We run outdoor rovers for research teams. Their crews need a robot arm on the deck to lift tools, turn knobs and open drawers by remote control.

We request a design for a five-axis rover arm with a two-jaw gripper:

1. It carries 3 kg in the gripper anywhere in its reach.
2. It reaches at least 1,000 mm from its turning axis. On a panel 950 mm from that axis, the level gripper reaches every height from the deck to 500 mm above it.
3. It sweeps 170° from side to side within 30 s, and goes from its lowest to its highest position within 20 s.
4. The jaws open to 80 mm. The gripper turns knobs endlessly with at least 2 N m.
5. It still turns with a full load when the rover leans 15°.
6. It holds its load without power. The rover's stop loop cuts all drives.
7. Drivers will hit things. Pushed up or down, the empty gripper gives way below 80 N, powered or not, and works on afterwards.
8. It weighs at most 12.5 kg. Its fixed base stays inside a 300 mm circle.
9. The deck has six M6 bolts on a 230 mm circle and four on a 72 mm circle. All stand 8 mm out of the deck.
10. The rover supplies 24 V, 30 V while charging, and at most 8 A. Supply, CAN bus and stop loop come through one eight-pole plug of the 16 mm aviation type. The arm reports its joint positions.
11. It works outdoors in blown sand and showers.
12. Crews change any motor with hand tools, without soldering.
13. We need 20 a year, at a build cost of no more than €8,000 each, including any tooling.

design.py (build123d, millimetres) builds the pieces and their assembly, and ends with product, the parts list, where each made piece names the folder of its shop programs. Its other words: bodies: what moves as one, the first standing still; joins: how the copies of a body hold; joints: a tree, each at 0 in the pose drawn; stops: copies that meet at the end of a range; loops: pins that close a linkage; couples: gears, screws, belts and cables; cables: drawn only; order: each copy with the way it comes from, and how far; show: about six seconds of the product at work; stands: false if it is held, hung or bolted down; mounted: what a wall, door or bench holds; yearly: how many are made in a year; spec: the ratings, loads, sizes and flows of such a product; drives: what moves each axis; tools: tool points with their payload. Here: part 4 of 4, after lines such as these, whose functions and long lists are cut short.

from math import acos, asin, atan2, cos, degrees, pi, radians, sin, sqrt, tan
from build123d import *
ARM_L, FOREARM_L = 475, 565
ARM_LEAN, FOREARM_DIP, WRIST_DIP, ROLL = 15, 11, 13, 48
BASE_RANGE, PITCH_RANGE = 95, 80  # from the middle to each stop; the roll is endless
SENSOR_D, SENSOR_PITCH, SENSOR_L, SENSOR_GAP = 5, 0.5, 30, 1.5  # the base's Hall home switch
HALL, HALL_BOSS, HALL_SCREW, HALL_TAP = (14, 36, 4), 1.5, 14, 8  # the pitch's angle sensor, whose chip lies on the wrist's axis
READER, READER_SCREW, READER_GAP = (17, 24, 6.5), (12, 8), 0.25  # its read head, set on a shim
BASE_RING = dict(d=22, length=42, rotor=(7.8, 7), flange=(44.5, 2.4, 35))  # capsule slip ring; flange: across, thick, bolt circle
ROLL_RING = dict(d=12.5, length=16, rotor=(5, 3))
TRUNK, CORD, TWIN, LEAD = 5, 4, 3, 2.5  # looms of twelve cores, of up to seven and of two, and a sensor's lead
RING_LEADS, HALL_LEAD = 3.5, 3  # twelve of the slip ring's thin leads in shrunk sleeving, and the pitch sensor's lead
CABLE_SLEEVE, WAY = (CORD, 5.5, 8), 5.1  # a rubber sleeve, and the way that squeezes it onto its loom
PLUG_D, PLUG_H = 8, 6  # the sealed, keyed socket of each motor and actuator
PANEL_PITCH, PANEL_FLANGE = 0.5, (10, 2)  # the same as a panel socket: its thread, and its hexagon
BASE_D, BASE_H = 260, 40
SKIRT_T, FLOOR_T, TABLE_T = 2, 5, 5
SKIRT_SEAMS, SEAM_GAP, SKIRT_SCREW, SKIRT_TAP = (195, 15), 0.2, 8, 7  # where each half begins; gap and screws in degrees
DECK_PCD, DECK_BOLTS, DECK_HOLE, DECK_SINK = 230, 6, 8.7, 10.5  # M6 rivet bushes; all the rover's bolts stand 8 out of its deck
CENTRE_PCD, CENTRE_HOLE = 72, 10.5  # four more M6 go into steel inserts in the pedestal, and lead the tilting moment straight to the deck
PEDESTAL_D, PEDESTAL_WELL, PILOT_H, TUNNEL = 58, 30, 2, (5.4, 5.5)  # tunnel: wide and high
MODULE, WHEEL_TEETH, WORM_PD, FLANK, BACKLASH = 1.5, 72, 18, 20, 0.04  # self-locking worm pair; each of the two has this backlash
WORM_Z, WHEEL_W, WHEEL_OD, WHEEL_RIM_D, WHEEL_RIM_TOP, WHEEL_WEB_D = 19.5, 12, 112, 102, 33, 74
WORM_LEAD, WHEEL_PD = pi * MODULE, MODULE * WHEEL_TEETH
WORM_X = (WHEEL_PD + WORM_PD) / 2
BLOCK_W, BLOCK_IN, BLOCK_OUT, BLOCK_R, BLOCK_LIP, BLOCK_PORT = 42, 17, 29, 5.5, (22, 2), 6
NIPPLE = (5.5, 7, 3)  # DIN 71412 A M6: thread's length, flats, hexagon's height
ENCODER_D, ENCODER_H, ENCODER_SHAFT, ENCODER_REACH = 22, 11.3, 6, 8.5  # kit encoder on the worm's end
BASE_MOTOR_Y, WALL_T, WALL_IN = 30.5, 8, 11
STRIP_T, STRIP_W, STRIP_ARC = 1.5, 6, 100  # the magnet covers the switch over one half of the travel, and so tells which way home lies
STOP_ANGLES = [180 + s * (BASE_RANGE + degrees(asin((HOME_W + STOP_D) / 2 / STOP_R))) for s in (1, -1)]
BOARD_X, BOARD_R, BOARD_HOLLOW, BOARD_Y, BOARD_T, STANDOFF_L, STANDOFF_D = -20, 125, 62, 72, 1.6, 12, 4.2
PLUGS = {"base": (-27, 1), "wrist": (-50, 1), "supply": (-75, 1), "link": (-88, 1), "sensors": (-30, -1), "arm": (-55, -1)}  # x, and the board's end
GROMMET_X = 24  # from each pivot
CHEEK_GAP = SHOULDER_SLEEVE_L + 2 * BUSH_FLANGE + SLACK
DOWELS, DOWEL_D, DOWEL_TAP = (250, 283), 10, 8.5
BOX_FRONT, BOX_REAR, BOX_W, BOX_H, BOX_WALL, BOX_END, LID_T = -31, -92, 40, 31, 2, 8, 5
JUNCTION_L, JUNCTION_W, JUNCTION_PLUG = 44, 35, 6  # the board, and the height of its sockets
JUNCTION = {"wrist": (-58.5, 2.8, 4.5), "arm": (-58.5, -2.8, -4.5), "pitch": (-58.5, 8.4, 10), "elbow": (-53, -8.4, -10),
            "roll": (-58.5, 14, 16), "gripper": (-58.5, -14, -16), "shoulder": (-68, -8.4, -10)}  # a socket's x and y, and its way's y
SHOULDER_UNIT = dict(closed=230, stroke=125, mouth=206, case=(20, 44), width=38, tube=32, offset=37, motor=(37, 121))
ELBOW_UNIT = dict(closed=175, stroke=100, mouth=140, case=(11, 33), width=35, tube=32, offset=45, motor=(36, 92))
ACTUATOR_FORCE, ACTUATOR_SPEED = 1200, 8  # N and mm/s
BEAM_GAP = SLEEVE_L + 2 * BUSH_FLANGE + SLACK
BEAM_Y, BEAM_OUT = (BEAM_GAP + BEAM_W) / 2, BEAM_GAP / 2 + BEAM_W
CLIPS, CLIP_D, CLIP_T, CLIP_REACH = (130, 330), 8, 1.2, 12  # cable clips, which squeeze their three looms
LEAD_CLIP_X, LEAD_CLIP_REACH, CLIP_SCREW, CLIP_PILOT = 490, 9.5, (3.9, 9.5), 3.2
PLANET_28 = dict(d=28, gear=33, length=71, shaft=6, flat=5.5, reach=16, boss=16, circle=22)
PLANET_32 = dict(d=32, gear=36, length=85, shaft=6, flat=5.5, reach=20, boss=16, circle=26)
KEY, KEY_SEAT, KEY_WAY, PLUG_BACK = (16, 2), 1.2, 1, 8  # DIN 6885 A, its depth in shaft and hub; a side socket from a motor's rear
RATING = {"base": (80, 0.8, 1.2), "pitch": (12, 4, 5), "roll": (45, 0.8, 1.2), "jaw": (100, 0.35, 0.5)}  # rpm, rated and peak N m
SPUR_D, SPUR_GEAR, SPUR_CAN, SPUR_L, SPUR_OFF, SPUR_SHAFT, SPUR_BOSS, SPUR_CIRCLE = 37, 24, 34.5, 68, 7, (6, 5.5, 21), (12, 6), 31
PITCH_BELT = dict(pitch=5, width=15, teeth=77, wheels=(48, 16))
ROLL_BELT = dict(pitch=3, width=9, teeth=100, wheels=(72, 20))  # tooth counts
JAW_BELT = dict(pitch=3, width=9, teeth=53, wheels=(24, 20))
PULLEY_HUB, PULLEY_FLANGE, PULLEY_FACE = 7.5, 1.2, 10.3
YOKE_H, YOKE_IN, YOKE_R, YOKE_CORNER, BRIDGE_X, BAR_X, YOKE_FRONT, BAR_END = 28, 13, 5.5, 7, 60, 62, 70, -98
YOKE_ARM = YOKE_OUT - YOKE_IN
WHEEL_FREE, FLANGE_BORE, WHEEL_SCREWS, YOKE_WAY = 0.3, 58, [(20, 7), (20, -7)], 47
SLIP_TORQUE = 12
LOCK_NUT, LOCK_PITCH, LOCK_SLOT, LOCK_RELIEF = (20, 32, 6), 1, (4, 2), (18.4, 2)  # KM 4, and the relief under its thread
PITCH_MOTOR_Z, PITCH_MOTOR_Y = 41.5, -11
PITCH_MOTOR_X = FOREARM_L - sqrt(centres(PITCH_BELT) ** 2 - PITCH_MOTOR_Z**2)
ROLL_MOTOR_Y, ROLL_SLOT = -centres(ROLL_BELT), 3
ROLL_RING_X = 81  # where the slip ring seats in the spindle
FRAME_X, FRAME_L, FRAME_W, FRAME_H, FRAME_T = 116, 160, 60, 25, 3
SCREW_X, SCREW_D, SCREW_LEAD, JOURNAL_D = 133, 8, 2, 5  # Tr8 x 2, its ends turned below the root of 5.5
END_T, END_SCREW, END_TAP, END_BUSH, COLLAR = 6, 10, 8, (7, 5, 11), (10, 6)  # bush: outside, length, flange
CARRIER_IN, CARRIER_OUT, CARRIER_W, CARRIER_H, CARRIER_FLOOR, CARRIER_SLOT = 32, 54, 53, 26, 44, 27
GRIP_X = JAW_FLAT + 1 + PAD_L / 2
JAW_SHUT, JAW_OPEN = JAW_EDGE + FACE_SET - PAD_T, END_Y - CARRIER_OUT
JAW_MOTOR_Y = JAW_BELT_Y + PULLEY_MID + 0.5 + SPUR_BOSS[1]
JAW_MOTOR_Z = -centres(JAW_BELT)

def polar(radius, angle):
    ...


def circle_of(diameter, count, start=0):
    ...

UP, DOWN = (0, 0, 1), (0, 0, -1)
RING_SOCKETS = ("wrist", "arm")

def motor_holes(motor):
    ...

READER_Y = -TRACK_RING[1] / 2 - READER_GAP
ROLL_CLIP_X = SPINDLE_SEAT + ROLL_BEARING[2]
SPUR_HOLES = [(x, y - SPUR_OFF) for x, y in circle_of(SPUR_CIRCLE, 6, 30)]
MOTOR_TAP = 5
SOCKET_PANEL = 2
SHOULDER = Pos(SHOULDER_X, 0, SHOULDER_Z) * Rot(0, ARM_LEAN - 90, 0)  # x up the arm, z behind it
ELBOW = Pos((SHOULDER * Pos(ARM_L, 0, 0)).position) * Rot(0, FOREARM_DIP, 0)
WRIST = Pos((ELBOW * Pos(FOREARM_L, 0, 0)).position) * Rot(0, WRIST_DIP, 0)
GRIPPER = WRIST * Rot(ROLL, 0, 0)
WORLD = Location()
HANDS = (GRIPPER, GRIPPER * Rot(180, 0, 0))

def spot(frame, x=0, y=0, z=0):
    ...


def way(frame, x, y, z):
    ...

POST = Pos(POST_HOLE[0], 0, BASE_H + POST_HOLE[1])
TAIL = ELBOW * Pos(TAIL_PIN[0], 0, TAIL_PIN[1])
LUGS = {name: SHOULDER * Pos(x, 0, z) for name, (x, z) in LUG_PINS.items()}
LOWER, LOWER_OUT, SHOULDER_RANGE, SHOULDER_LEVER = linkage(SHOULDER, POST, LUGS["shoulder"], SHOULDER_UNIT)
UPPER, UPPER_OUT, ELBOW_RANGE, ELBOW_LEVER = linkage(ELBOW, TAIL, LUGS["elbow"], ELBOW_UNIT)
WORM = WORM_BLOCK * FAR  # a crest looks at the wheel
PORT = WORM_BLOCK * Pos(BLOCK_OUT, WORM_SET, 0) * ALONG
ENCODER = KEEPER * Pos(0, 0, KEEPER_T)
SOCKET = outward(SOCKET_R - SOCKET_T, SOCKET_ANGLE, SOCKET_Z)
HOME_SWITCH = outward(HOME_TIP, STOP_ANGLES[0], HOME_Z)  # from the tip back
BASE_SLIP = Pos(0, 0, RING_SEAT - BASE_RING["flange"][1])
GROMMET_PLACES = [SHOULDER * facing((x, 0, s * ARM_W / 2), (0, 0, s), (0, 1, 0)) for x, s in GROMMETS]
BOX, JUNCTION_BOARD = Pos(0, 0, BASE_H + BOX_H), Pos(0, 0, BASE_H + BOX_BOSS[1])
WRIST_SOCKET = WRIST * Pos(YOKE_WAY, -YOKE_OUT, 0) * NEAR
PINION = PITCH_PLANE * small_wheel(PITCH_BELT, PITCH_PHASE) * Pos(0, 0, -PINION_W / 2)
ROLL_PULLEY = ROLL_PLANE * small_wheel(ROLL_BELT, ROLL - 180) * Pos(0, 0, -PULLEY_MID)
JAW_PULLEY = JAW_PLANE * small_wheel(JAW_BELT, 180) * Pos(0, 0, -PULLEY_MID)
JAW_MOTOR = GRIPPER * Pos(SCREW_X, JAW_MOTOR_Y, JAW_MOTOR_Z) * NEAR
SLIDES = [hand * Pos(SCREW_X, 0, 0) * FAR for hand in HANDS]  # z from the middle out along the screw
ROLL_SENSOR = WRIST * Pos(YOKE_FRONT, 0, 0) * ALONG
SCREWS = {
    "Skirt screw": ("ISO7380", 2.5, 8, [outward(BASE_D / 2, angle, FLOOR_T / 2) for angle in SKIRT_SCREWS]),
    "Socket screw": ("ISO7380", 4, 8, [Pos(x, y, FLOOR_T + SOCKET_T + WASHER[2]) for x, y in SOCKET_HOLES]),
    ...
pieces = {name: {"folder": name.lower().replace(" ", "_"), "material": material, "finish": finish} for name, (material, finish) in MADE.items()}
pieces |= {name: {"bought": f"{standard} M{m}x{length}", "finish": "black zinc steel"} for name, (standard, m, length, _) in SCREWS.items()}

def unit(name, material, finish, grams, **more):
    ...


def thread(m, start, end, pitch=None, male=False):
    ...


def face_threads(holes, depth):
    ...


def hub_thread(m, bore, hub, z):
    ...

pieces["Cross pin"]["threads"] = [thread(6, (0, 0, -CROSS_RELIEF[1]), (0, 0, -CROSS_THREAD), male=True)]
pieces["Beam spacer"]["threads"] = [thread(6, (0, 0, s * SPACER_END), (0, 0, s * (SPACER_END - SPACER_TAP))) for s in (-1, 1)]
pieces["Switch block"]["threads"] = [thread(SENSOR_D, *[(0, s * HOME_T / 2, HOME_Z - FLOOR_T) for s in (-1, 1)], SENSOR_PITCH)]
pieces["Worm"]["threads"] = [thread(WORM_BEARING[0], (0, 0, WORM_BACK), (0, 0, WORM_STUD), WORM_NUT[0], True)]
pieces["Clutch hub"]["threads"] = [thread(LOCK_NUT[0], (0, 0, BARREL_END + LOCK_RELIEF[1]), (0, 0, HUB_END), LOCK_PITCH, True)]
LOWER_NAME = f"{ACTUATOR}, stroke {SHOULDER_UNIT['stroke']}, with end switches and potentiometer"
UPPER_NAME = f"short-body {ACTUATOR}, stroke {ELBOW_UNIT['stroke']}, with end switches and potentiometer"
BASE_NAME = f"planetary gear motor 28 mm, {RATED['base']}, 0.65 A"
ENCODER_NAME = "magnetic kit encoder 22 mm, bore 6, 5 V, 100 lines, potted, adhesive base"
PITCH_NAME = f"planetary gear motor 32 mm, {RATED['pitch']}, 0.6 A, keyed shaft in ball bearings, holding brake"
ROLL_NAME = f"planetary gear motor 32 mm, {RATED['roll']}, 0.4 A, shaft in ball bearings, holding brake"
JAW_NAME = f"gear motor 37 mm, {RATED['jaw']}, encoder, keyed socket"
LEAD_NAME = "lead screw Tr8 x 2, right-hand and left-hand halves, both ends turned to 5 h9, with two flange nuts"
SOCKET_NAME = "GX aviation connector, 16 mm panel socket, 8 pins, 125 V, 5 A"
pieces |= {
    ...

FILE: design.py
    "Shoulder actuator": unit(LOWER_NAME, "aluminium and zinc", "#1e2222 paint", 800),
    "Shoulder rod": unit(LOWER_NAME, "aluminium", "#e4e6fa anodised aluminium", 150),
    "Elbow actuator": unit(UPPER_NAME, "aluminium and zinc", "#1e2222 paint", 580),
    "Elbow rod": unit(UPPER_NAME, "aluminium", "#e4e6fa anodised aluminium", 120),
    "Base motor": unit(BASE_NAME, "steel and zinc", "steel", 170, threads=face_threads(motor_holes(PLANET_28), MOTOR_TAP)),
    "Base motor shaft": unit(BASE_NAME, "steel C45", "steel", 5),
    "Encoder": unit(ENCODER_NAME, "polycarbonate", "black plastic", 4), "Encoder hub": unit(ENCODER_NAME, "aluminium", "aluminium", 1),
    "Pitch motor": unit(PITCH_NAME, "steel and zinc", "#eef0f0 paint", 320, threads=face_threads(motor_holes(PLANET_32), MOTOR_TAP)),
    "Pitch motor shaft": unit(PITCH_NAME, "steel C45", "steel", 14),
    "Pinion key": unit("round-ended parallel key to DIN 6885, 2 x 2 x 16", "steel C45", "bright steel", 0.5),
    "Roll motor": unit(ROLL_NAME, "steel and zinc", "#eef0f0 paint", 300, threads=face_threads(motor_holes(PLANET_32), MOTOR_TAP)),
    "Roll motor shaft": unit(ROLL_NAME, "steel C45", "steel", 6),
    "Jaw motor": unit(JAW_NAME, "steel", "zinc steel", 170, threads=face_threads(SPUR_HOLES, 3)), "Jaw motor shaft": unit(JAW_NAME, "steel", "steel", 7),
    "Lead screw": unit(LEAD_NAME, "stainless steel", "stainless steel", 52), "Lead nut": unit(LEAD_NAME, "brass", "brass", 13),
    "Socket": unit(SOCKET_NAME, "zinc alloy, nickel plated", "nickel", 11.5, threads=[thread(16, (0, 0, 0), (0, 0, 11.5), 1, True)]),
    "Socket nut": unit(SOCKET_NAME, "brass, nickel plated", "nickel", 1.4, threads=[thread(16, (0, 0, SOCKET_PANEL), (0, 0, SOCKET_PANEL + 2), 1)]),
    "Socket seal": unit("self-adhesive ring of closed-cell NBR foam, 15 x 23 x 1.5", "foam", "black foam", 0.04, flexible=True),
    "Home switch": unit("Hall proximity sensor M5 x 30, 5 V, open collector", "stainless steel", "stainless steel", 5,
                        threads=[thread(SENSOR_D, (0, 0, 0), (0, 0, SENSOR_L), SENSOR_PITCH, True)]),
    "Magnet": unit("self-adhesive bonded neodymium strip 6 x 1.5, one pole a face, 90 long", "rubber", "black rubber", 3.5),
    "Angle sensor": unit("absolute on-axis Hall angle sensor 36 x 14 x 4, 3.3 V, 12 bit, analogue output, potted", "pa6", "black plastic", 3),
    "Disc magnet": unit("disc magnet 6 x 2.5, magnetised across, neodymium", "neodymium", "nickel", 0.5),
    "Magnetic ring": unit("two-track magnetic encoder ring 45 x 51 x 6, 64 and 63 pole pairs, on a steel hub", "steel and ferrite rubber", "black rubber", 18),
    "Read head": unit("absolute read head for a two-track ring, 5 V, 0.1 A, 14 bit, 3.3 V PWM output, potted", "pa6", "black plastic", 4),
    "Wrist socket": unit("keyed panel socket M8 x 0.5, 6 crimp contacts of 1.5 A, sealed", "brass, nickel plated", "black plastic",
                         3, threads=[thread(PLUG_D, (0, 0, 0), (0, 0, -YOKE_ARM), PANEL_PITCH, True)]),
    "Grease nipple": unit("grease nipple M6, DIN 71412 A, straight", "zinc steel", "zinc steel",
                          3.1, threads=[thread(BLOCK_PORT, (0, 0, -NIPPLE[0]), (0, 0, 0), male=True)]),
    "Friction lining": unit("organic friction lining 52 x 38 x 1.5, dry, friction 0.35", "phenolic laminate", "dark brown plastic", 2.7),
    "Disc spring": unit("disc spring 40 x 20.4 x 1 to DIN 2093, series C, free height 2.3, 760 N as fitted at 1.8",
                        "spring steel 51CrV4", "phosphated, dark grey", 7.3),
    "Clutch nut": unit("slotted lock nut KM 4, M20 x 1, DIN 981", "zinc steel", "zinc steel",
                       21, threads=[thread(LOCK_NUT[0], (0, 0, 0), (0, 0, LOCK_NUT[2]), LOCK_PITCH)]),
    "Rim seal": unit("wool felt sealing strip 3 x 2, 800 long", "felt", "dark grey felt", 1.7, flexible=True),
    "Pivot bush": unit("flanged plain bush 10 x 12 x 10, flange 18, plastic", "filled pa6 with solid lubricant", "dark grey plastic", 0.7),
    "End bush": unit("flanged plain bush 5 x 7 x 5, flange 11, plastic", "filled pa6 with solid lubricant", "dark grey plastic", 0.2),
    "Guide bush": unit("wrapped composite bush 8 x 10 x 20", "steel, bronze and PTFE", "tin", 4),
    "Guide rod": unit("hardened and ground guide shaft 8 h6 x 156", "hardened shaft steel", "chrome", 61),
    "Collar": unit("shaft collar DIN 705 5 x 10 x 6", "stainless steel", "stainless steel", 2.6, threads=hub_thread(3, JOURNAL_D, COLLAR[0], COLLAR[1] / 2)),
    "Motor pulley": unit("timing pulley HTD 3M, 20 teeth, 9 mm belt, bore 6", "aluminium 6061", "aluminium",
                         10.6, threads=hub_thread(3, SPUR_SHAFT[0], 14, PULLEY_HUB / 2)),
    "Screw pulley": unit("timing pulley HTD 3M, 24 teeth, 9 mm belt, bore 8", "aluminium 6061", "aluminium",
                         14, threads=hub_thread(4, SCREW_D, 16, PULLEY_HUB / 2)),
    "Pitch belt": unit("high-power timing belt round-tooth 5 mm, 15 wide, endless, 385 long, 77 teeth", "rubber", "black rubber", 21, flexible=True),
    "Roll belt": unit("timing belt round-tooth 3 mm, 9 wide, endless, 300 long, 100 teeth", "rubber", "black rubber", 5.9, flexible=True),
    "Jaw belt": unit("timing belt round-tooth 3 mm, 9 wide, endless, 159 long, 53 teeth", "rubber", "black rubber", 3.2, flexible=True),
    "Pivot circlip": unit("shaft circlip DIN 471 10 x 1, groove 9.6 x 1.1", "spring steel", "blackened spring steel", 0.4),
    "Pin circlip": unit("shaft circlip DIN 471 8 x 0.8, groove 7.6 x 0.9", "spring steel", "blackened spring steel", 0.2),
    "Spindle circlip": unit("shaft circlip DIN 471 20 x 1.2, groove 19 x 1.3", "spring steel", "blackened spring steel", 1.4),
    "Drum circlip": unit("bore circlip DIN 472 42 x 1.75, groove 44.5 x 1.85", "spring steel", "blackened spring steel", 5.5),
    "Rivet nut": unit("rivet nut M5, flat head 10 x 1, for a 7 mm hole", "zinc steel", "zinc steel",
                      1.9, set=True, threads=[thread(5, (0, 0, -3.5), (0, 0, -9))]),
    "Arm grommet": unit("rubber grommet 12 x 16 x 19, for a 2 mm panel", "rubber", "black rubber", 1.05, flexible=True),
    "Cable sleeve": unit("chloroprene cable sleeve for a 4 mm cable, wall 0.75, 8 long", "rubber CR", "black rubber", 0.13, flexible=True),
    "Cable clip": unit("nylon P-clip 8 mm, 10 wide, M4, black", "pa6", "black plastic", 0.75, flexible=True),
    "Lead clip": unit("nylon P-clip 3 mm, 10 wide, M4, black", "pa6", "black plastic", 0.5, flexible=True),
}

for name in ("Pivot circlip", "Pin circlip", "Spindle circlip", "Drum circlip"):
    pieces[name]["flexible"] = True


def of(name, *numbers):
    """The copies of a piece by their numbers; without numbers, all of a screw, or the only one."""
    return [f"{name}-{n}" for n in numbers or range(1, len(SCREWS[name][3]) + 1 if name in SCREWS else 2)]


def each(*names):
    return [copy for name in names for copy in of(name)]


def xyz(vector):
    return [round(v, 4) for v in vector]


JAW_SIDES, BOX_SLEEVES = {"jaw A": 1, "jaw B": 2}, of("Cable sleeve", 3, 4, 5, 6, 7)
bodies = {
    "base": of("Floor plate"),
    "worm": each("Worm", "Worm set screw", "Worm nut", "Base motor shaft", "Encoder hub") + of("Worm bearing inner ring", 1, 2),
    "turntable": each("Turntable", "Rim seal", "Base slip ring", "Slip ring screw", "Slewing outer ring", "Worm wheel", "Ring screw", "Magnet",
                      "Cheek screw", "Shoulder pin", "Post pin", "Junction box", "Junction board", "Junction screw", "Junction lid")
    + of("Dowel", 4, 5, 6, 7) + BOX_SLEEVES + [copy for name in ("Cheek", "Pivot circlip", "Pin circlip", "Lid screw") for copy in of(name, 1, 2)],
    "shoulder barrel": each("Shoulder actuator", "Post sleeve"), "shoulder rod": each("Shoulder rod", "Lug sleeve"),
    "upper arm": each("Upper arm", "Near lug", "Far lug", "Lug screw", "Shoulder sleeve", "Pivot sleeve") + of("Arm grommet", 1, 2, 3)
    + [copy for name in ("Lug dowel", "Shoulder disc", "Lug pin") for copy in of(name, 1, 2)] + of("Pivot bush", 1, 2, 3, 4) + of("Pin circlip", 3, 4, 5, 6),
    "elbow barrel": each("Elbow actuator", "Tail sleeve"), "elbow rod": ["Elbow rod-1", "Lug sleeve-2"],
    "forearm": each("Near beam", "Far beam", "Tenon screw", "Spacer screw", "Tail pin", "Motor rail", "Rail screw", "Motor ear", "Bearing ear",
                    "Small bearing outer ring", "Ear screw", "Pitch motor", "Pitch motor screw", "Pitch belt", "Angle sensor", "Sensor screw",
                    "Lead clip", "Pivot pin")
    + [copy for name in ("Tail block", "Nose", "Beam spacer", "Cross pin", "Cable clip") for copy in of(name, 1, 2)] + of("Clip screw", 1, 2, 3)
    + of("Pivot bush", 5, 6, 7) + of("Pivot circlip", 3, 4) + of("Pin circlip", 7, 8) + of("Rivet nut", 1, 2, 3, 4) + of("Stop pin", 1, 2, 3, 4),
    "pinion": each("Pinion", "Pinion key", "Pitch motor shaft", "Small bearing inner ring"),
    "wrist": each("Yoke", "Clutch hub", "Clutch bush", "Wrist wheel", "Wheel flange", "Pressure plate", "Disc spring", "Clutch nut", "Wheel screw",
                  "Wrist pin", "Pin set screw", "Disc magnet", "Wrist socket", "Read head", "Read head screw", "Guard", "Guard screw", "Roll motor",
                  "Roll motor screw", "Roll belt", "Spindle", "Spindle screw", "Spindle circlip", "Roll slip ring", "Cable sleeve")
    + of("Friction lining", 1, 2) + of("Dowel", 8, 9) + of("Roll bearing inner ring", 1, 2) + of("Pivot circlip", 5),
    "roll pulley": ["Motor pulley-1", "Pulley set screw-1", "Roll motor shaft-1"],
    "gripper": each("Drum", "Drum circlip", "Gripper frame", "Frame screw", "End screw", "Motor bracket",
                    "Bracket screw", "Jaw motor", "Jaw motor screw", "Jaw belt", "Roll slip ring rotor")
    + [copy for name in ("Roll bearing outer ring", "End block", "End bush", "Guide rod") for copy in of(name, 1, 2)] + ["Magnetic ring-1", "Cable sleeve-2"],
    "jaw pulley": ["Motor pulley-2", "Pulley set screw-2", "Jaw motor shaft-1"],
    "lead screw": each("Lead screw", "Screw pulley", "Shaft set screw", "Collar screw") + of("Collar", 1, 2),
    **{body: [f"{name}-{n}" for name in ("Carrier", "Lead nut", "Jaw", "Jaw face", "Pad")] + of("Guide bush", 2 * n - 1, 2 * n)
       + [copy for name in ("Nut screw", "Jaw screw") for copy in of(name, *range(4 * n - 3, 4 * n + 1))] for body, n in JAW_SIDES.items()},
}


def joined(how, first, seconds):
    return [[second, first, how] for second in seconds]


# The welds are TIG, and glue in a round seat is retaining compound; but the roll slip ring, whose case is polycarbonate, is set in epoxy.
# Plastic and wrapped bushes are sold over size, and drawn as they sit once pressed in
joins = [
    *[[f"Jaw face-{n}", f"Jaw-{n}", "weld"] for n in (1, 2)],
    *joined("stake", "Floor plate-1", of("Deck nut", *range(1, DECK_BOLTS + 1))), *joined("press", "Floor plate-1", of("Standoff", 1, 2, 3, 4)),
    *joined("press", "Floor plate-1", of("Dowel", 1, 2, 3)), *joined("press", "Turntable-1", of("Dowel", 4, 5, 6, 7)),
    *joined("press", "Pedestal-1", of("Deck insert", 1, 2, 3, 4)), ["Bath gasket-1", "Worm block-1", "glue"],
    *joined("press", "Upper arm-1", each("Shoulder sleeve", "Pivot sleeve") + of("Lug dowel", 1, 2)),
    *joined("press", "Shoulder sleeve-1", of("Pivot bush", 1, 2) + of("Shoulder disc", 1, 2)), *joined("press", "Pivot sleeve-1", of("Pivot bush", 3, 4)),
    ["Post sleeve-1", "Shoulder actuator-1", "glue"], ["Lug sleeve-1", "Shoulder rod-1", "glue"],
    ["Tail sleeve-1", "Elbow actuator-1", "glue"], ["Lug sleeve-2", "Elbow rod-1", "glue"],
    *joined("press", "Nose-1", of("Stop pin", 1, 2) + of("Pivot bush", 5, 6)), *joined("press", "Nose-2", of("Stop pin", 3, 4) + of("Pivot bush", 7)),
    *joined("press", "Clutch hub-1", of("Dowel", 8, 9)), *joined("glue", "Clutch hub-1", each("Clutch bush", "Friction lining")),
    ["Friction lining-2", "Pressure plate-1", "glue"], ["Wheel flange-1", "Wrist wheel-1", "glue"],
    *[[f"End block-{n}", f"End bush-{n}", "press"] for n in (1, 2)],
    *joined("press", "Carrier-1", of("Guide bush", 1, 2)), *joined("press", "Carrier-2", of("Guide bush", 3, 4)),
    ["Worm bush-1", "Worm block-1", "press"], ["Pinion-1", "Pitch motor shaft-1", "glue"],
    ["Small bearing inner ring-1", "Pitch motor shaft-1", "glue"], ["Bearing ear-1", "Small bearing outer ring-1", "press"],
    *joined("press", "Drum-1", of("Roll bearing outer ring", 1, 2)),
    *joined("stake", "Near beam-1", of("Rivet nut", 1, 3)), *joined("stake", "Far beam-1", of("Rivet nut", 2, 4)),
    ["Magnet-1", "Worm wheel-1", "glue"], ["Disc magnet-1", "Wrist pin-1", "glue"], ["Magnetic ring-1", "Drum-1", "glue"],
    ["Rim seal-1", "Turntable-1", "glue"], ["Roll slip ring-1", "Spindle-1", "glue"], ["Socket seal-1", "Socket nut-1", "glue"],
    ["Encoder-1", "Keeper-1", "glue"], ["Encoder hub-1", "Worm-1", "glue"],
    *[[f"Pad-{n}", f"Jaw face-{n}", "glue"] for n in (1, 2)],
]

BELT_EFFICIENCY, WORM_EFFICIENCY, SCREW_EFFICIENCY = 0.95, 0.42, 0.3
PITCH_RATIO, ROLL_RATIO, JAW_RATIO = (belt["wheels"][0] / belt["wheels"][1] for belt in (PITCH_BELT, ROLL_BELT, JAW_BELT))
ACROSS = (0, 1, 0)
PITCH_TRAVEL = [s * PITCH_RANGE - (WRIST_DIP - FOREARM_DIP) for s in (-1, 1)]


def joint(name, kind, on, moves, frame, axis, travel=None):
    return {"name": name, "type": kind, "on": on, "moves": moves, "at": xyz(frame.position),
            "axis": xyz(way(frame, *axis)), **({"range": travel} if travel else {})}


def drive(name, by, rated, peak, speed, brake):
    return {"joint": name, "by": by, "rated": round(rated, 1), "peak": round(peak, 1), "speed": round(speed, 1), "brake": brake}


def motor(name):
    return each(f"{name} motor", f"{name} motor shaft")


def geared(name, which, gain, travel, brake, slips=None):
    """A gear motor's drive: gain is the output for one N m at its shaft, and travel the joint's way in one turn of it."""
    rpm, rated, peak = RATING[which.lower()]
    return drive(name, motor(which), rated * gain, slips or peak * gain, rpm / 60 * travel, brake)


def pushed(name, lever):
    """An actuator's drive at its shortest lever. Its screw locks itself."""
    torque = ACTUATOR_FORCE * lever / 1000
    return drive(name, each(f"{name.title()} actuator", f"{name.title()} rod"), torque, torque, degrees(ACTUATOR_SPEED / lever), True)


joints = [
    joint("base", "hinge", "base", "turntable", Pos(0, 0, WORM_Z), UP, [-BASE_RANGE, BASE_RANGE]),
    joint("shoulder", "hinge", "turntable", "upper arm", SHOULDER, ACROSS, SHOULDER_RANGE),
    joint("elbow", "hinge", "upper arm", "forearm", ELBOW, ACROSS, ELBOW_RANGE),
    joint("wrist pitch", "hinge", "forearm", "wrist", WRIST, ACROSS, PITCH_TRAVEL),
    joint("wrist roll", "hinge", "wrist", "gripper", GRIPPER * Pos(ROLL_CLIP_X, 0, 0), (1, 0, 0)),
    *[joint(body, "slide", "gripper", body, SLIDES[n - 1] * Pos(0, 0, CARRIER_FLOOR), UP, [-JAW_SHUT, JAW_OPEN]) for body, n in JAW_SIDES.items()],
    joint("worm", "hinge", "base", "worm", WORM, UP),
    joint("post eye", "hinge", "turntable", "shoulder barrel", POST, ACROSS),
    joint("shoulder stroke", "slide", "shoulder barrel", "shoulder rod", LOWER * Pos(0, 0, SHOULDER_UNIT["mouth"]),
          UP, [-LOWER_OUT, SHOULDER_UNIT["stroke"] - LOWER_OUT]),
    joint("tail eye", "hinge", "forearm", "elbow barrel", TAIL, ACROSS),
    joint("elbow stroke", "slide", "elbow barrel", "elbow rod", UPPER * Pos(0, 0, ELBOW_UNIT["mouth"]), UP, [-UPPER_OUT, ELBOW_UNIT["stroke"] - UPPER_OUT]),
    joint("pinion", "hinge", "forearm", "pinion", PINION, UP),
    joint("roll pulley", "hinge", "wrist", "roll pulley", ROLL_PULLEY, UP),
    joint("lead screw", "hinge", "gripper", "lead screw", SLIDES[0], UP),
    joint("jaw pulley", "hinge", "gripper", "jaw pulley", JAW_PULLEY, DOWN),
]
loops = [{"between": [f"{name} rod", "upper arm"], "at": xyz(place.position), "axis": list(ACROSS)} for name, place in LUGS.items()]
couples = [
    {"follows": "worm", "drive": "base", "ratio": -WHEEL_TEETH, "between": ["Worm-1", "Worm wheel-1"]},
    {"follows": "pinion", "drive": "wrist pitch", "between": ["Pinion-1", "Wrist wheel-1"], "belt": "Pitch belt-1"},
    {"follows": "roll pulley", "drive": "wrist roll", "between": ["Motor pulley-1", "Drum-1"], "belt": "Roll belt-1"},
    {"follows": "lead screw", "drive": "jaw A", "ratio": -360 / SCREW_LEAD, "between": ["Lead screw-1", "Lead nut-1"], "unit": True},
    {"follows": "jaw B", "drive": "lead screw", "ratio": -SCREW_LEAD / 360, "between": ["Lead nut-2", "Lead screw-1"], "unit": True},
    {"follows": "jaw pulley", "drive": "lead screw", "between": ["Motor pulley-2", "Screw pulley-1"], "belt": "Jaw belt-1"},
]
stops = [{"joint": name, "at": at, "between": list(copies)} for name, at, *copies in (
    ("base", BASE_RANGE, "Turntable-1", "Switch block-1"), ("base", -BASE_RANGE, "Turntable-1", "Switch block-2"),
    ("wrist pitch", PITCH_TRAVEL[0], "Yoke-1", "Stop pin-2"), ("wrist pitch", PITCH_TRAVEL[1], "Yoke-1", "Stop pin-1"),
    ("jaw A", -JAW_SHUT, "Pad-1", "Pad-2"), ("jaw A", JAW_OPEN, "Carrier-1", "End block-1"))]
GRIP_GAIN = JAW_RATIO * BELT_EFFICIENCY * SCREW_EFFICIENCY * 2 * pi / (2 * SCREW_LEAD) * 1000  # two nuts share the screw's torque
# A jaw's force is that at its nut: the guides' friction leaves about half of it, 90 N, at the pads.
drives = [
    geared("base", "Base", WHEEL_TEETH * WORM_EFFICIENCY, 360 / WHEEL_TEETH, True),
    pushed("shoulder", SHOULDER_LEVER),
    pushed("elbow", ELBOW_LEVER),
    geared("wrist pitch", "Pitch", PITCH_RATIO * BELT_EFFICIENCY, 360 / PITCH_RATIO, True, SLIP_TORQUE),
    geared("wrist roll", "Roll", ROLL_RATIO * BELT_EFFICIENCY, 360 / ROLL_RATIO, True),
    geared("jaw A", "Jaw", GRIP_GAIN, SCREW_LEAD / JAW_RATIO, True),
]


def put(copies, frame=WORLD, direction=None, travel=30, **more):
    return {"put": copies, **({"from": xyz(way(frame, *direction)), "travel": travel} if direction else {}), **more}


def screw_in(name, *numbers):
    """The steps that drive these screws home, those that point one way together."""
    _, _, length, places = SCREWS[name]
    ways = {}
    for n in numbers or range(1, len(places) + 1):
        ways.setdefault(tuple(v + 0 for v in xyz(way(places[n - 1], *UP))), []).append(n)
    return [put(of(name, *same), WORLD, direction, length + 2) for direction, same in ways.items()]


def pair(name, near, far, frame=WORLD, travel=12):
    """Two copies that go on from either side."""
    return [put(of(name, near), frame, FRONT, travel), put(of(name, far), frame, ACROSS, travel)]


def group(name, *steps):
    return {"group": name, "steps": list(steps)}


def bearing(name, n):
    return of(f"{name} inner ring", n) + of(f"{name} outer ring", n)


FRONT, AHEAD, BEHIND = (0, -1, 0), (1, 0, 0), (-1, 0, 0)
WORM_ENTRY = [[0, round(-7 * WORM_LEAD, 4), 0], [0, -60, 0]]  # it is screwed through the wheel's teeth
order = [
    put(of("Floor plate")), put(of("Deck nut", *range(1, DECK_BOLTS + 1)), WORLD, UP, 10),
    put(of("Standoff", 1, 2, 3, 4), WORLD, DOWN, 15), put(of("Dowel", 1, 2, 3), WORLD, UP, 10),
    group("inlet", put(of("Socket bracket")), put(of("Socket"), SOCKET, DOWN, 30), put(of("Socket nut"), SOCKET, UP, 15)),
    put(["@inlet"], WORLD, UP), put(of("Socket washer", 1, 2), WORLD, UP), *screw_in("Socket screw"),
    put(of("Controller board"), WORLD, UP), *screw_in("Board screw"),
    group("worm drive", put(of("Worm block")), put(of("Worm bush"), WORLD, ACROSS, 10), put(motor("Base"), WORLD, ACROSS), *screw_in("Base motor screw"),
          put(of("Bath gasket"), WORLD, BEHIND, 5)),
    put(["@worm drive"], WORLD, UP), put(of("Switch block", 2), WORLD, UP), *screw_in("Block screw", 3, 4),
    group("pedestal", put(of("Pedestal")), put(of("Deck insert", 1, 2, 3, 4), WORLD, UP, 15)),
    group("turntable", put(of("Turntable")), put(of("Rim seal"), WORLD, DOWN, 15), put(of("Dowel", 4, 5, 6, 7), WORLD, UP, 10),
          put(of("Cheek", 1, 2), WORLD, UP, 10), *screw_in("Cheek screw"),
          put(each("Base slip ring", "Base slip ring rotor"), WORLD, DOWN, 50), *screw_in("Slip ring screw"),
          put(of("Worm wheel"), WORLD, DOWN, 10), put(of("Magnet"), WORLD, (*polar(1, STOP_ANGLES[0] - STRIP_ARC / 2), 0), 10),
          put(each("Slewing inner ring", "Slewing outer ring"), WORLD, DOWN, 20), *screw_in("Ring screw"),
          put(["@pedestal"], WORLD, DOWN, 25), *screw_in("Pedestal screw")),
    put(["@turntable"], WORLD, UP, BASE_H), *screw_in("Pan screw"),
    group("worm", put(of("Worm")), *[put(bearing("Worm bearing", n), WORLD, FRONT, 35) for n in (1, 2)], put(of("Worm nut"), WORLD, FRONT, 20)),
    put(["@worm"], path=WORM_ENTRY, lead=WORM_LEAD, at=xyz(WORM.position)), *screw_in("Worm set screw"), put(of("Grease nipple"), PORT, UP, 8),
    put(of("Keeper"), WORLD, FRONT, 20), *screw_in("Keeper screw"), put(each("Encoder", "Encoder hub"), WORLD, FRONT, 12), *screw_in("Mesh screw"),
    group("home switch", put(of("Switch block", 1)), put(of("Home switch"), HOME_SWITCH, UP, 25), put(of("Switch nut"), HOME_SWITCH, UP, 20)),
    put(["@home switch"], HOME_SWITCH, UP, 80), *screw_in("Block screw", 1, 2),
    *[put(of(name), WORLD, (*polar(1, seam + 90), 0), 40) for name, seam in zip(("Skirt", "Rear skirt"), SKIRT_SEAMS)], *screw_in("Skirt screw"),
    put(of("Socket seal"), SOCKET, UP, 10),
    put(of("Junction box"), WORLD, UP, 40), put(of("Junction board"), WORLD, UP, 30), *screw_in("Junction screw"),

    # Both sleeves are reamed again, parallel to each other, once they and the discs are pressed and before the bushes go in.
    group("upper arm", put(of("Upper arm")), *[put(of("Arm grommet", n), place, UP, 8) for n, place in enumerate(GROMMET_PLACES, 1)],
          put(each("Shoulder sleeve", "Pivot sleeve") + of("Lug dowel", 1, 2), WORLD, FRONT, 40), *pair("Shoulder disc", 1, 2),
          put(of("Near lug"), WORLD, FRONT, 10), put(of("Far lug"), WORLD, ACROSS, 10), *screw_in("Lug screw"),
          *pair("Pivot bush", 1, 2), *pair("Pivot bush", 3, 4)),
    put(["@upper arm"], WORLD, UP, 60), put(of("Shoulder pin"), WORLD, FRONT, 65), *pair("Pivot circlip", 1, 2),
    put(BOX_SLEEVES, WORLD, UP, 8), put(of("Junction lid"), WORLD, UP, 10), put(of("Lid screw", 1, 2), WORLD, UP, 15),
    group("shoulder actuator", put(each("Shoulder actuator", "Shoulder rod")), put(each("Post sleeve", "Lug sleeve"), WORLD, FRONT, 35)),
    put(["@shoulder actuator"], path=[xyz(way(LOWER, 0, 0, -40)), [-80, 0, 20]]),
    put(of("Post pin"), WORLD, FRONT, 65), *pair("Pin circlip", 1, 2), put(of("Lug pin", 1), WORLD, FRONT, 65), *pair("Pin circlip", 3, 4, travel=25),

    group("drum", put(of("Drum")), put(of("Drum circlip"), WRIST, BEHIND, 20), put(bearing("Roll bearing", 1), WRIST, BEHIND, 20),
          put(bearing("Roll bearing", 2), WRIST, AHEAD), put(of("Magnetic ring"), WRIST, BEHIND, 8)),
    # The clutch's nut is set on the bench, with threadlocker, until the wheel slips at its torque.
    group("wheel", put(of("Clutch hub")), put(of("Dowel", 8, 9) + of("Clutch bush"), WORLD, ACROSS, 20),
          *[put(copy, WORLD, ACROSS, 20) for copy in (of("Friction lining"), of("Wrist wheel"), of("Pitch belt"), of("Wheel flange"),
                                                      of("Friction lining", 2), of("Pressure plate"), of("Disc spring"), of("Clutch nut"))]),
    group("wrist", put(of("Yoke")), put(of("Cable sleeve"), WRIST, AHEAD, 12), put(of("Spindle"), WRIST, AHEAD, 45), *screw_in("Spindle screw"),
          put(each("Roll slip ring", "Roll slip ring rotor"), WRIST, AHEAD), put(of("Wrist socket"), WORLD, FRONT, 8),
          put(["@wheel"], WRIST, BEHIND, 60), *screw_in("Wheel screw"),
          put(["@drum"], WRIST, AHEAD, 35), put(of("Spindle circlip"), WRIST, AHEAD, 20),
          put(of("Read head"), WORLD, FRONT, 15), *screw_in("Read head screw"),
          put(motor("Roll"), WRIST, BEHIND), *screw_in("Roll motor screw"), put(of("Motor pulley", 1), WRIST, AHEAD, 20),
          *screw_in("Pulley set screw", 1), put(of("Roll belt"), in_place="wound"),
          put(of("Guard"), WORLD, FRONT, 10), *screw_in("Guard screw")),
    group("nose 1", put(of("Nose", 1)), put(of("Stop pin", 1, 2), WORLD, FRONT), *pair("Pivot bush", 5, 6)),
    group("nose 2", put(of("Nose", 2)), put(of("Stop pin", 3, 4) + of("Pivot bush", 7), WORLD, FRONT)),
    group("wrist pin", put(of("Wrist pin")), put(of("Disc magnet"), WORLD, ACROSS, 5)),
    group("near beam", put(of("Near beam")), put(of("Tail block", 1), ELBOW, BEHIND, 50),
          put(["@nose 1"], ELBOW, AHEAD, 50), *screw_in("Tenon screw", 1, 2, 3, 4),
          put(of("Rivet nut", 1, 3), ELBOW, UP, 10), put(of("Cable clip", 1, 2), WORLD, ACROSS, 5), put(of("Clip screw", 1, 2), WORLD, ACROSS, 12),
          put(of("Beam spacer", 1, 2), WORLD, ACROSS, 22), put(of("Cross pin", 1, 2), WORLD, FRONT, 16)),
    group("far beam", put(of("Far beam")), put(of("Tail block", 2), ELBOW, BEHIND, 50), put(["@nose 2"], ELBOW, AHEAD, 50),
          put(of("Rivet nut", 2, 4), ELBOW, UP, 10), put(of("Lead clip"), WORLD, ACROSS, 5), put(of("Clip screw", 3), WORLD, ACROSS, 12)),
    group("pitch unit", put(of("Motor ear")), put(motor("Pitch"), WORLD, FRONT, 35), *screw_in("Pitch motor screw"),
          put(of("Pinion key"), PINION, AHEAD, 5), put(of("Pinion"), WORLD, ACROSS), put(of("Motor rail"), ELBOW, BEHIND, 10), *screw_in("Ear screw", 1, 2)),
    group("bearing ear", put(of("Bearing ear")), put(bearing("Small bearing", 1), WORLD, FRONT, 10)),

    # The far beam's tenons are screwed fast only when the wrist's and the tail's pins have lined them up with the near beam's.
    group("forearm", put(["@near beam"]), put(["@wrist"], ELBOW, AHEAD, 180), put(["@far beam"], WORLD, ACROSS, 25),
          *screw_in("Spacer screw"), put(["@wrist pin"], WORLD, ACROSS, 85), *screw_in("Tenon screw", 7, 8), put(of("Pivot circlip", 5), WORLD, FRONT, 12),
          put(of("Pin set screw"), WRIST, DOWN, 45), put(of("Angle sensor"), WORLD, ACROSS, 5), *screw_in("Sensor screw"),
          put(["@pitch unit"], WORLD, FRONT, 80), put(["@bearing ear"], WORLD, ACROSS, 20), *screw_in("Ear screw", 3, 4), *screw_in("Rail screw")),
    put(["@forearm"], ELBOW, UP, 60), put(of("Pivot pin", 1), WORLD, FRONT, 85), *pair("Pivot circlip", 3, 4),
    group("elbow actuator", put(each("Elbow actuator", "Elbow rod")), put(["Tail sleeve-1", "Lug sleeve-2"], WORLD, FRONT, 35)),
    put(["@elbow actuator"], UPPER, AHEAD, 80), put(of("Tail pin"), WORLD, FRONT, 85), *screw_in("Tenon screw", 5, 6), *pair("Pin circlip", 7, 8),
    put(of("Lug pin", 2), WORLD, FRONT, 65), *pair("Pin circlip", 5, 6, travel=25),

    *[group(f"carrier {n}", put(of("Carrier", n)), put(of("Guide bush", 2 * n - 1, 2 * n), slide, DOWN, 25),
            put(of("Lead nut", n), slide, DOWN, 25), *screw_in("Nut screw", *range(4 * n - 3, 4 * n + 1)))
      for n, slide in enumerate(SLIDES, 1)],
    *[group(f"end {n}", put(of("End block", n)), put(of("End bush", n), slide, UP, 8)) for n, slide in enumerate(SLIDES, 1)],
    *[group(f"jaw {n}", put(of("Jaw", n)), put(of("Jaw face", n), hand, FRONT, 10), put(of("Pad", n), hand, FRONT, 5)) for n, hand in enumerate(HANDS, 1)],
    # The jaw belt is looped round its pulley while the screw's ends are still free, and the lower rod is threaded through it.
    group("slide", put(of("Lead screw")), put(of("Screw pulley"), SLIDES[0], UP, 110), *screw_in("Shaft set screw"),
          put(of("Jaw belt"), SLIDES[0], UP, 100),
          *[put([f"@carrier {n}"], slide, UP, 65) for n, slide in enumerate(SLIDES, 1)],
          put(of("Guide rod", 1, 2), SLIDES[0], UP, 140), *[put([f"@end {n}"], slide, UP, 20) for n, slide in enumerate(SLIDES, 1)],
          *[put(of("Collar", n), slide, UP, 10) for n, slide in enumerate(SLIDES, 1)], *screw_in("Collar screw")),
    put(of("Cable sleeve", 2), GRIPPER, AHEAD, 10), put(of("Gripper frame"), GRIPPER, AHEAD, 5), *screw_in("Frame screw"),
    put(["@slide"], GRIPPER, AHEAD), *screw_in("End screw"),
    put(of("Motor bracket"), GRIPPER, DOWN, 20), *screw_in("Bracket screw"), put(motor("Jaw"), JAW_MOTOR, DOWN, 25), *screw_in("Jaw motor screw"),
    put(of("Motor pulley", 2), JAW_MOTOR, UP, 20), *screw_in("Pulley set screw", 2),
    *[put([f"@jaw {n}"], hand, ACROSS, 20) for n, hand in enumerate(HANDS, 1)], *screw_in("Jaw screw"),
]

# Supply: the rover's 24 V battery, 30 V at most while it charges and 6.4 A at most, through two pins a pole of the socket and a 7 A fuse in a
# holder; CAN and the loop of the rover's latching stop button, behind a 0.1 A resettable fuse, use its other four pins.
# Rails: 24 V for the drives, behind a 16 A relay and a transistor in series; either cuts it when the stop loop opens. The transistor also
# waits for the controller's enable, so the rail is dead while that is blank, in reset or being flashed, and then ramps it up. The controller
# reads loop, contact and rail. 24 V for the brakes, from that rail over a 0.35 A resettable fuse; 5 V, 0.5 A from a step-down converter that
# takes 9 to 72 V, for encoders, read head and home switch; 3.3 V, 0.1 A for controller, CAN, potentiometers and the pitch's angle sensor.
# Each bridge limits its current to what gives its motor's peak torque, and the controller sees a stall in base, shoulder, elbow and pitch current.
# Pushed into something, the wrist's clutch slips, at some 50 N on the pads; the angle sensor shows it, and the controller halts the arm.
# Base motor (0.65 A, peak 0.9): first bridge, "base" plug. The worm's encoder and the home switch: two leads to the "sensors" plug.
# All else passes the base's slip ring (2 A a circuit), from the "arm" and "wrist" plugs to two like them on the junction board, whose tracks
# share out the supplies. Five looms plug in there, each with its own number of poles, and the box's lid clamps them and the slip ring's leads.
# Shoulder and elbow actuators (1.5 A, peak 1.6), with end switches and potentiometers: second and third bridge, five cores each.
# Pitch motor (0.6 A, peak 0.8) and roll motor (0.4 A, peak 0.6), each with its brake (24 V, 0.1 A, released by a transistor) and its joint's
# angle sensor or read head, whose lead joins at the motor's plug: fourth and fifth bridge, seven cores each.
# Jaw motor (0.3 A, peak 0.4) and encoder: sixth bridge, six cores, to the socket in the yoke, and on through the slip ring in the roll spindle.
# The looms are loose PTFE cores in a braided sleeve, with a keyed plug at each end; the flat ones pass the grommets end first. The roll slip
# ring's leads are threaded with their crimped contacts bare, which are then pushed into the yoke's socket.
BEND = 3.1  # radius, in diameters
PLUG_Z, TUNNEL_Z = STANDOFF_L + BOARD_T + 3, FLOOR_T + TUNNEL[1] / 2 - 0.1
ROTOR_Z, RING_TOP = BASE_SLIP.position.Z - BASE_RING["rotor"][1], BASE_SLIP.position.Z + BASE_RING["length"]
WAY_Z, JUNCTION_Z = BOX.position.Z, JUNCTION_BOARD.position.Z + BOARD_T + JUNCTION_PLUG
LANE, PAST_DOWEL, PAST_RING = CORD / 2 + 0.2, 9, (BASE_RING["d"] + CHEEK_GAP) / 4
LANES = {"elbow": (-1, 1), "gripper": (-1, -1), "pitch": (1, 1), "roll": (1, -1)}  # near or far, and front or rear, in the upper arm
IN_CLIP = {name: (CLIP_D / 2 + CLIP_T - BEAM_GAP / 2 + y, CLIP_REACH + z)
           for name, (y, z) in zip(("gripper", "roll", "pitch"), circle_of(CLIP_D - CORD, 3, 180))}


def on(body, frame, *points):
    return [(body, spot(frame, *point)) for point in points]


def cable(d, corners):
    """A cable through these corners, each rounded."""
    through = [[corners[0][0], xyz(corners[0][1]), xyz((corners[1][1] - corners[0][1]).normalized())]]
    for (_, before), (body, corner), (_, after) in zip(corners, corners[1:], corners[2:]):
        come, go = (corner - before).normalized(), (after - corner).normalized()
        half = radians(come.get_angle(go)) / 2
        run, crown = BEND * d * tan(half), BEND * d * (1 / cos(half) - 1)
        bend = [(corner - come * run, come), (corner + (go - come).normalized() * crown, (come + go).normalized()), (corner + go * run, go)]
        through += [[body, xyz(point), xyz(heading)] for point, heading in (bend if run > 0.4 else bend[1:2])]
    return {"d": d, "finish": "black rubber", "through": through + [[corners[-1][0], xyz(corners[-1][1]), xyz(go)]]}


def to_plug(name, reach, aside=0):
    """The last corner before a socket of the board, and the socket's mouth."""
    x, end = PLUGS[name]
    return on("base", WORLD, (x + aside, end * (BOARD_Y + reach), PLUG_Z), (x + aside, end * (BOARD_Y - 1), PLUG_Z))


def from_inlet(name, lift):
    return on("base", SOCKET, (lift, 0, -12), (lift, 0, -29)) + on("base", WORLD, (-52, 92, 27 + lift)) + to_plug(name, 15)


def from_rotor(name):
    end = PLUGS[name][1]
    return on("base", WORLD, (0, end * TRUNK / 2, ROTOR_Z), (0, end * TRUNK / 2, TUNNEL_Z - 0.1), (0, end * 88, TUNNEL_Z - 0.1)) + to_plug(name, 16)


def from_box(name, x):
    """From a socket of the junction board up to its way, and through that as far as x."""
    at, lane, y = JUNCTION[name]
    return on("turntable", WORLD, (at, lane, JUNCTION_Z), (at, y, WAY_Z), (x, y, WAY_Z))


def to_slip_ring(name):
    y, arch = JUNCTION[name][2], RING_TOP + 11.5
    return from_box(name, BOX_FRONT + 6) + on("turntable", WORLD, (-13, y, arch), (3, y / 2, arch), (3, y / 2, RING_TOP))


def up_arm(name, out):
    """From the box in a loop between the cheeks, which gives the shoulder its slack; through the upper arm, and out at its front or rear."""
    side, tier = LANES[name]
    y, step, beside = side * LANE, tier * LANE, side * PAST_RING
    loop = from_box(name, BOX_FRONT + 9 + step) + on("turntable", WORLD, (-2 + step, beside, 46 + step), (24 - step, beside, 46 + step))
    top = ARM_L - GROMMET_X + step * (out < 0)
    return loop + on("upper arm", SHOULDER, (GROMMET_X + step, y, 31 + step), (GROMMET_X + step, y, step), (DOWELS[0] - 80, y, step),
                     (DOWELS[0] - 20, y, tier * PAST_DOWEL), (DOWELS[1] + 20, y, tier * PAST_DOWEL), (DOWELS[1] + 80, y, step),
                     (top, y, step), (top, y, out * 30))


def along_forearm(name):
    """An arch over the first spacer gives the elbow its slack."""
    y, z = IN_CLIP[name]
    rise = z - CLIP_REACH
    return up_arm(name, -1) + on("forearm", ELBOW, (60 - 2 * rise, LANES[name][0] * LANE - 4, 15 + rise), (96, y, 15 + rise), (114, y, z), (CLIPS[1] + 20, y, z))


def wave(y):
    """The slack for the wrist, between the beams."""
    return on("forearm", ELBOW, (362, y, -21), (392, y, -21), (400, y, 19), (430, y, 19), (442, y, -32))


def to_pitch_motor(lift, reach):
    y = PITCH_MOTOR_Y + PLUG_BACK - PLANET_32["length"]
    return on("forearm", ELBOW, (395, -40, 34 + lift), (415, y, PITCH_MOTOR_Z + lift), (PITCH_MOTOR_X - PLANET_32["d"] / 2 - reach, y, PITCH_MOTOR_Z + lift))


def to_actuator(body, frame, unit, back):
    return on(body, frame, (unit["offset"], 0, back), (unit["offset"], 0, unit["case"][0] - PLUG_H))


ROLL_PLUG, JAW_AXIS, JAW_PLUG = BAR_X - PLANET_32["length"] - PLUG_H, JAW_MOTOR_Z - SPUR_OFF, JAW_MOTOR_Y + SPUR_L - PLUG_BACK
BASE_PLUG, IN_LEAD_CLIP = BASE_MOTOR_Y + PLANET_28["length"] - PLUG_BACK, BEAM_OUT + CLIP_T + HALL_LEAD / 2
cables = [
    cable(CORD, from_inlet("supply", -LANE)),
    cable(CORD, from_inlet("link", LANE)),
    cable(TWIN, on("base", WORLD, (WORM_X - PLANET_28["d"] / 2 - PLUG_H, BASE_PLUG, WORM_Z), (25, BASE_PLUG, WORM_Z), (5, 82, WORM_Z)) + to_plug("base", 10)),
    cable(LEAD, on("base", HOME_SWITCH, (0, 0, SENSOR_L), (0, 0, SENSOR_L + 12)) + to_plug("sensors", 22, LEAD)),
    cable(LEAD, on("base", ENCODER, (0, 0, ENCODER_H), (0, 0, ENCODER_H + 20)) + on("base", WORLD, (35, -102, PLUG_Z)) + to_plug("sensors", 30, -LEAD)),
    cable(TRUNK, from_rotor("wrist")),
    cable(TRUNK, from_rotor("arm")),
    *[cable(RING_LEADS, to_slip_ring(name)) for name in RING_SOCKETS],
    cable(CORD, from_box("shoulder", BOX_REAR - 14) + on("turntable", WORLD, (-108, -10, 100), (-132, -6, 122))
          + to_actuator("shoulder barrel", LOWER, SHOULDER_UNIT, -12)),
    cable(CORD, up_arm("elbow", 1) + on("forearm", ELBOW, (-64, -7, 15), (-97, -7, -14), (-135, -7, 15), (-195, -7, 8))
          + to_actuator("elbow barrel", UPPER, ELBOW_UNIT, -16)),
    cable(CORD, along_forearm("pitch") + on("forearm", ELBOW, (372, IN_CLIP["pitch"][0], 31)) + to_pitch_motor(0, PLUG_H)),
    cable(HALL_LEAD, on("forearm", ELBOW, (FOREARM_L - HALL[0] / 2, IN_LEAD_CLIP, 0), (LEAD_CLIP_X - 15, IN_LEAD_CLIP, 0), (452, IN_LEAD_CLIP, -30),
                        (428, 15, -30), (400, 14, 5), (372, -6, 36)) + to_pitch_motor(3.6, PLUG_H + 1)),
    cable(CORD, along_forearm("roll") + wave(-6) + on("forearm", ELBOW, (485, -54, -48))
          + on("wrist", WRIST, (ROLL_PLUG - 20, ROLL_MOTOR_Y, 0), (ROLL_PLUG, ROLL_MOTOR_Y, 0))),
    cable(LEAD, on("wrist", ROLL_SENSOR, *[(READER_Y - READER[0] / 2, -READER[1] / 2 - z, READER[2] / 2) for z in (0, 10)])
          + on("wrist", WRIST, (40, -55, -22), (ROLL_PLUG - 11, ROLL_MOTOR_Y, -22), (ROLL_PLUG - 11, ROLL_MOTOR_Y, -3.4), (ROLL_PLUG - 1, ROLL_MOTOR_Y, -3.4))),
    cable(CORD, along_forearm("gripper") + wave(-13) + on("forearm", ELBOW, (500, -48, -34))
          + on("wrist", WRIST, (-22, -50, 0), (YOKE_WAY, -50, 0)) + on("wrist", WRIST_SOCKET, (0, 0, PANEL_FLANGE[1] + PLUG_H))),
    cable(CORD, on("wrist", WRIST, (YOKE_WAY, -YOKE_IN, 0), (YOKE_WAY, 0, 0), (ROLL_RING_X, 0, 0))),
    cable(CORD, on("gripper", GRIPPER, (ROLL_RING_X + ROLL_RING["length"] + ROLL_RING["rotor"][1], 0, 0), (FRAME_X - WAY / 2, 0, 0),
                   (FRAME_X - WAY / 2, 0, JAW_AXIS), (96, 28, JAW_AXIS), (96, JAW_PLUG, JAW_AXIS), (SCREW_X - SPUR_CAN / 2 - PLUG_H, JAW_PLUG, JAW_AXIS))),
]

PAYLOAD = 3
spec = {
    "grams": 11000,
    "volts": 24, "watts": 130, "mates": [["Floor plate-1", f"PCD {DECK_PCD}"], ["Pedestal-1", f"PCD {CENTRE_PCD}"]],
    "loads": [{"on": "Gripper frame-1", "newtons": round(9.81 * PAYLOAD), "way": list(DOWN), "at": xyz(spot(GRIPPER, GRIP_X))}],
}

show = [{"move": {"base": -35, "shoulder": 16, "elbow": 2, "wrist pitch": 10, "wrist roll": -ROLL, "jaw A": JAW_OPEN}, "seconds": 2},
        {"move": {"jaw A": -10}, "seconds": 0.7},
        {"move": {"base": 60, "shoulder": -7, "elbow": -10, "wrist pitch": -35, "wrist roll": 130}, "seconds": 2.5},
        {"move": {"jaw A": JAW_OPEN}, "seconds": 0.6}]

product = {
    "name": "Five-axis rover arm with linear actuators", "yearly": 20, "stands": False, "mounted": ["Floor plate-1"],
    "pieces": pieces, "bodies": bodies, "joins": joins, "joints": joints, "loops": loops, "couples": couples, "stops": stops, "drives": drives,
    "tools": [{"on": "Gripper frame-1", "at": xyz(spot(GRIPPER, GRIP_X)), "payload_kg": PAYLOAD}],
    "cables": cables, "order": order, "show": show, "spec": spec,
}
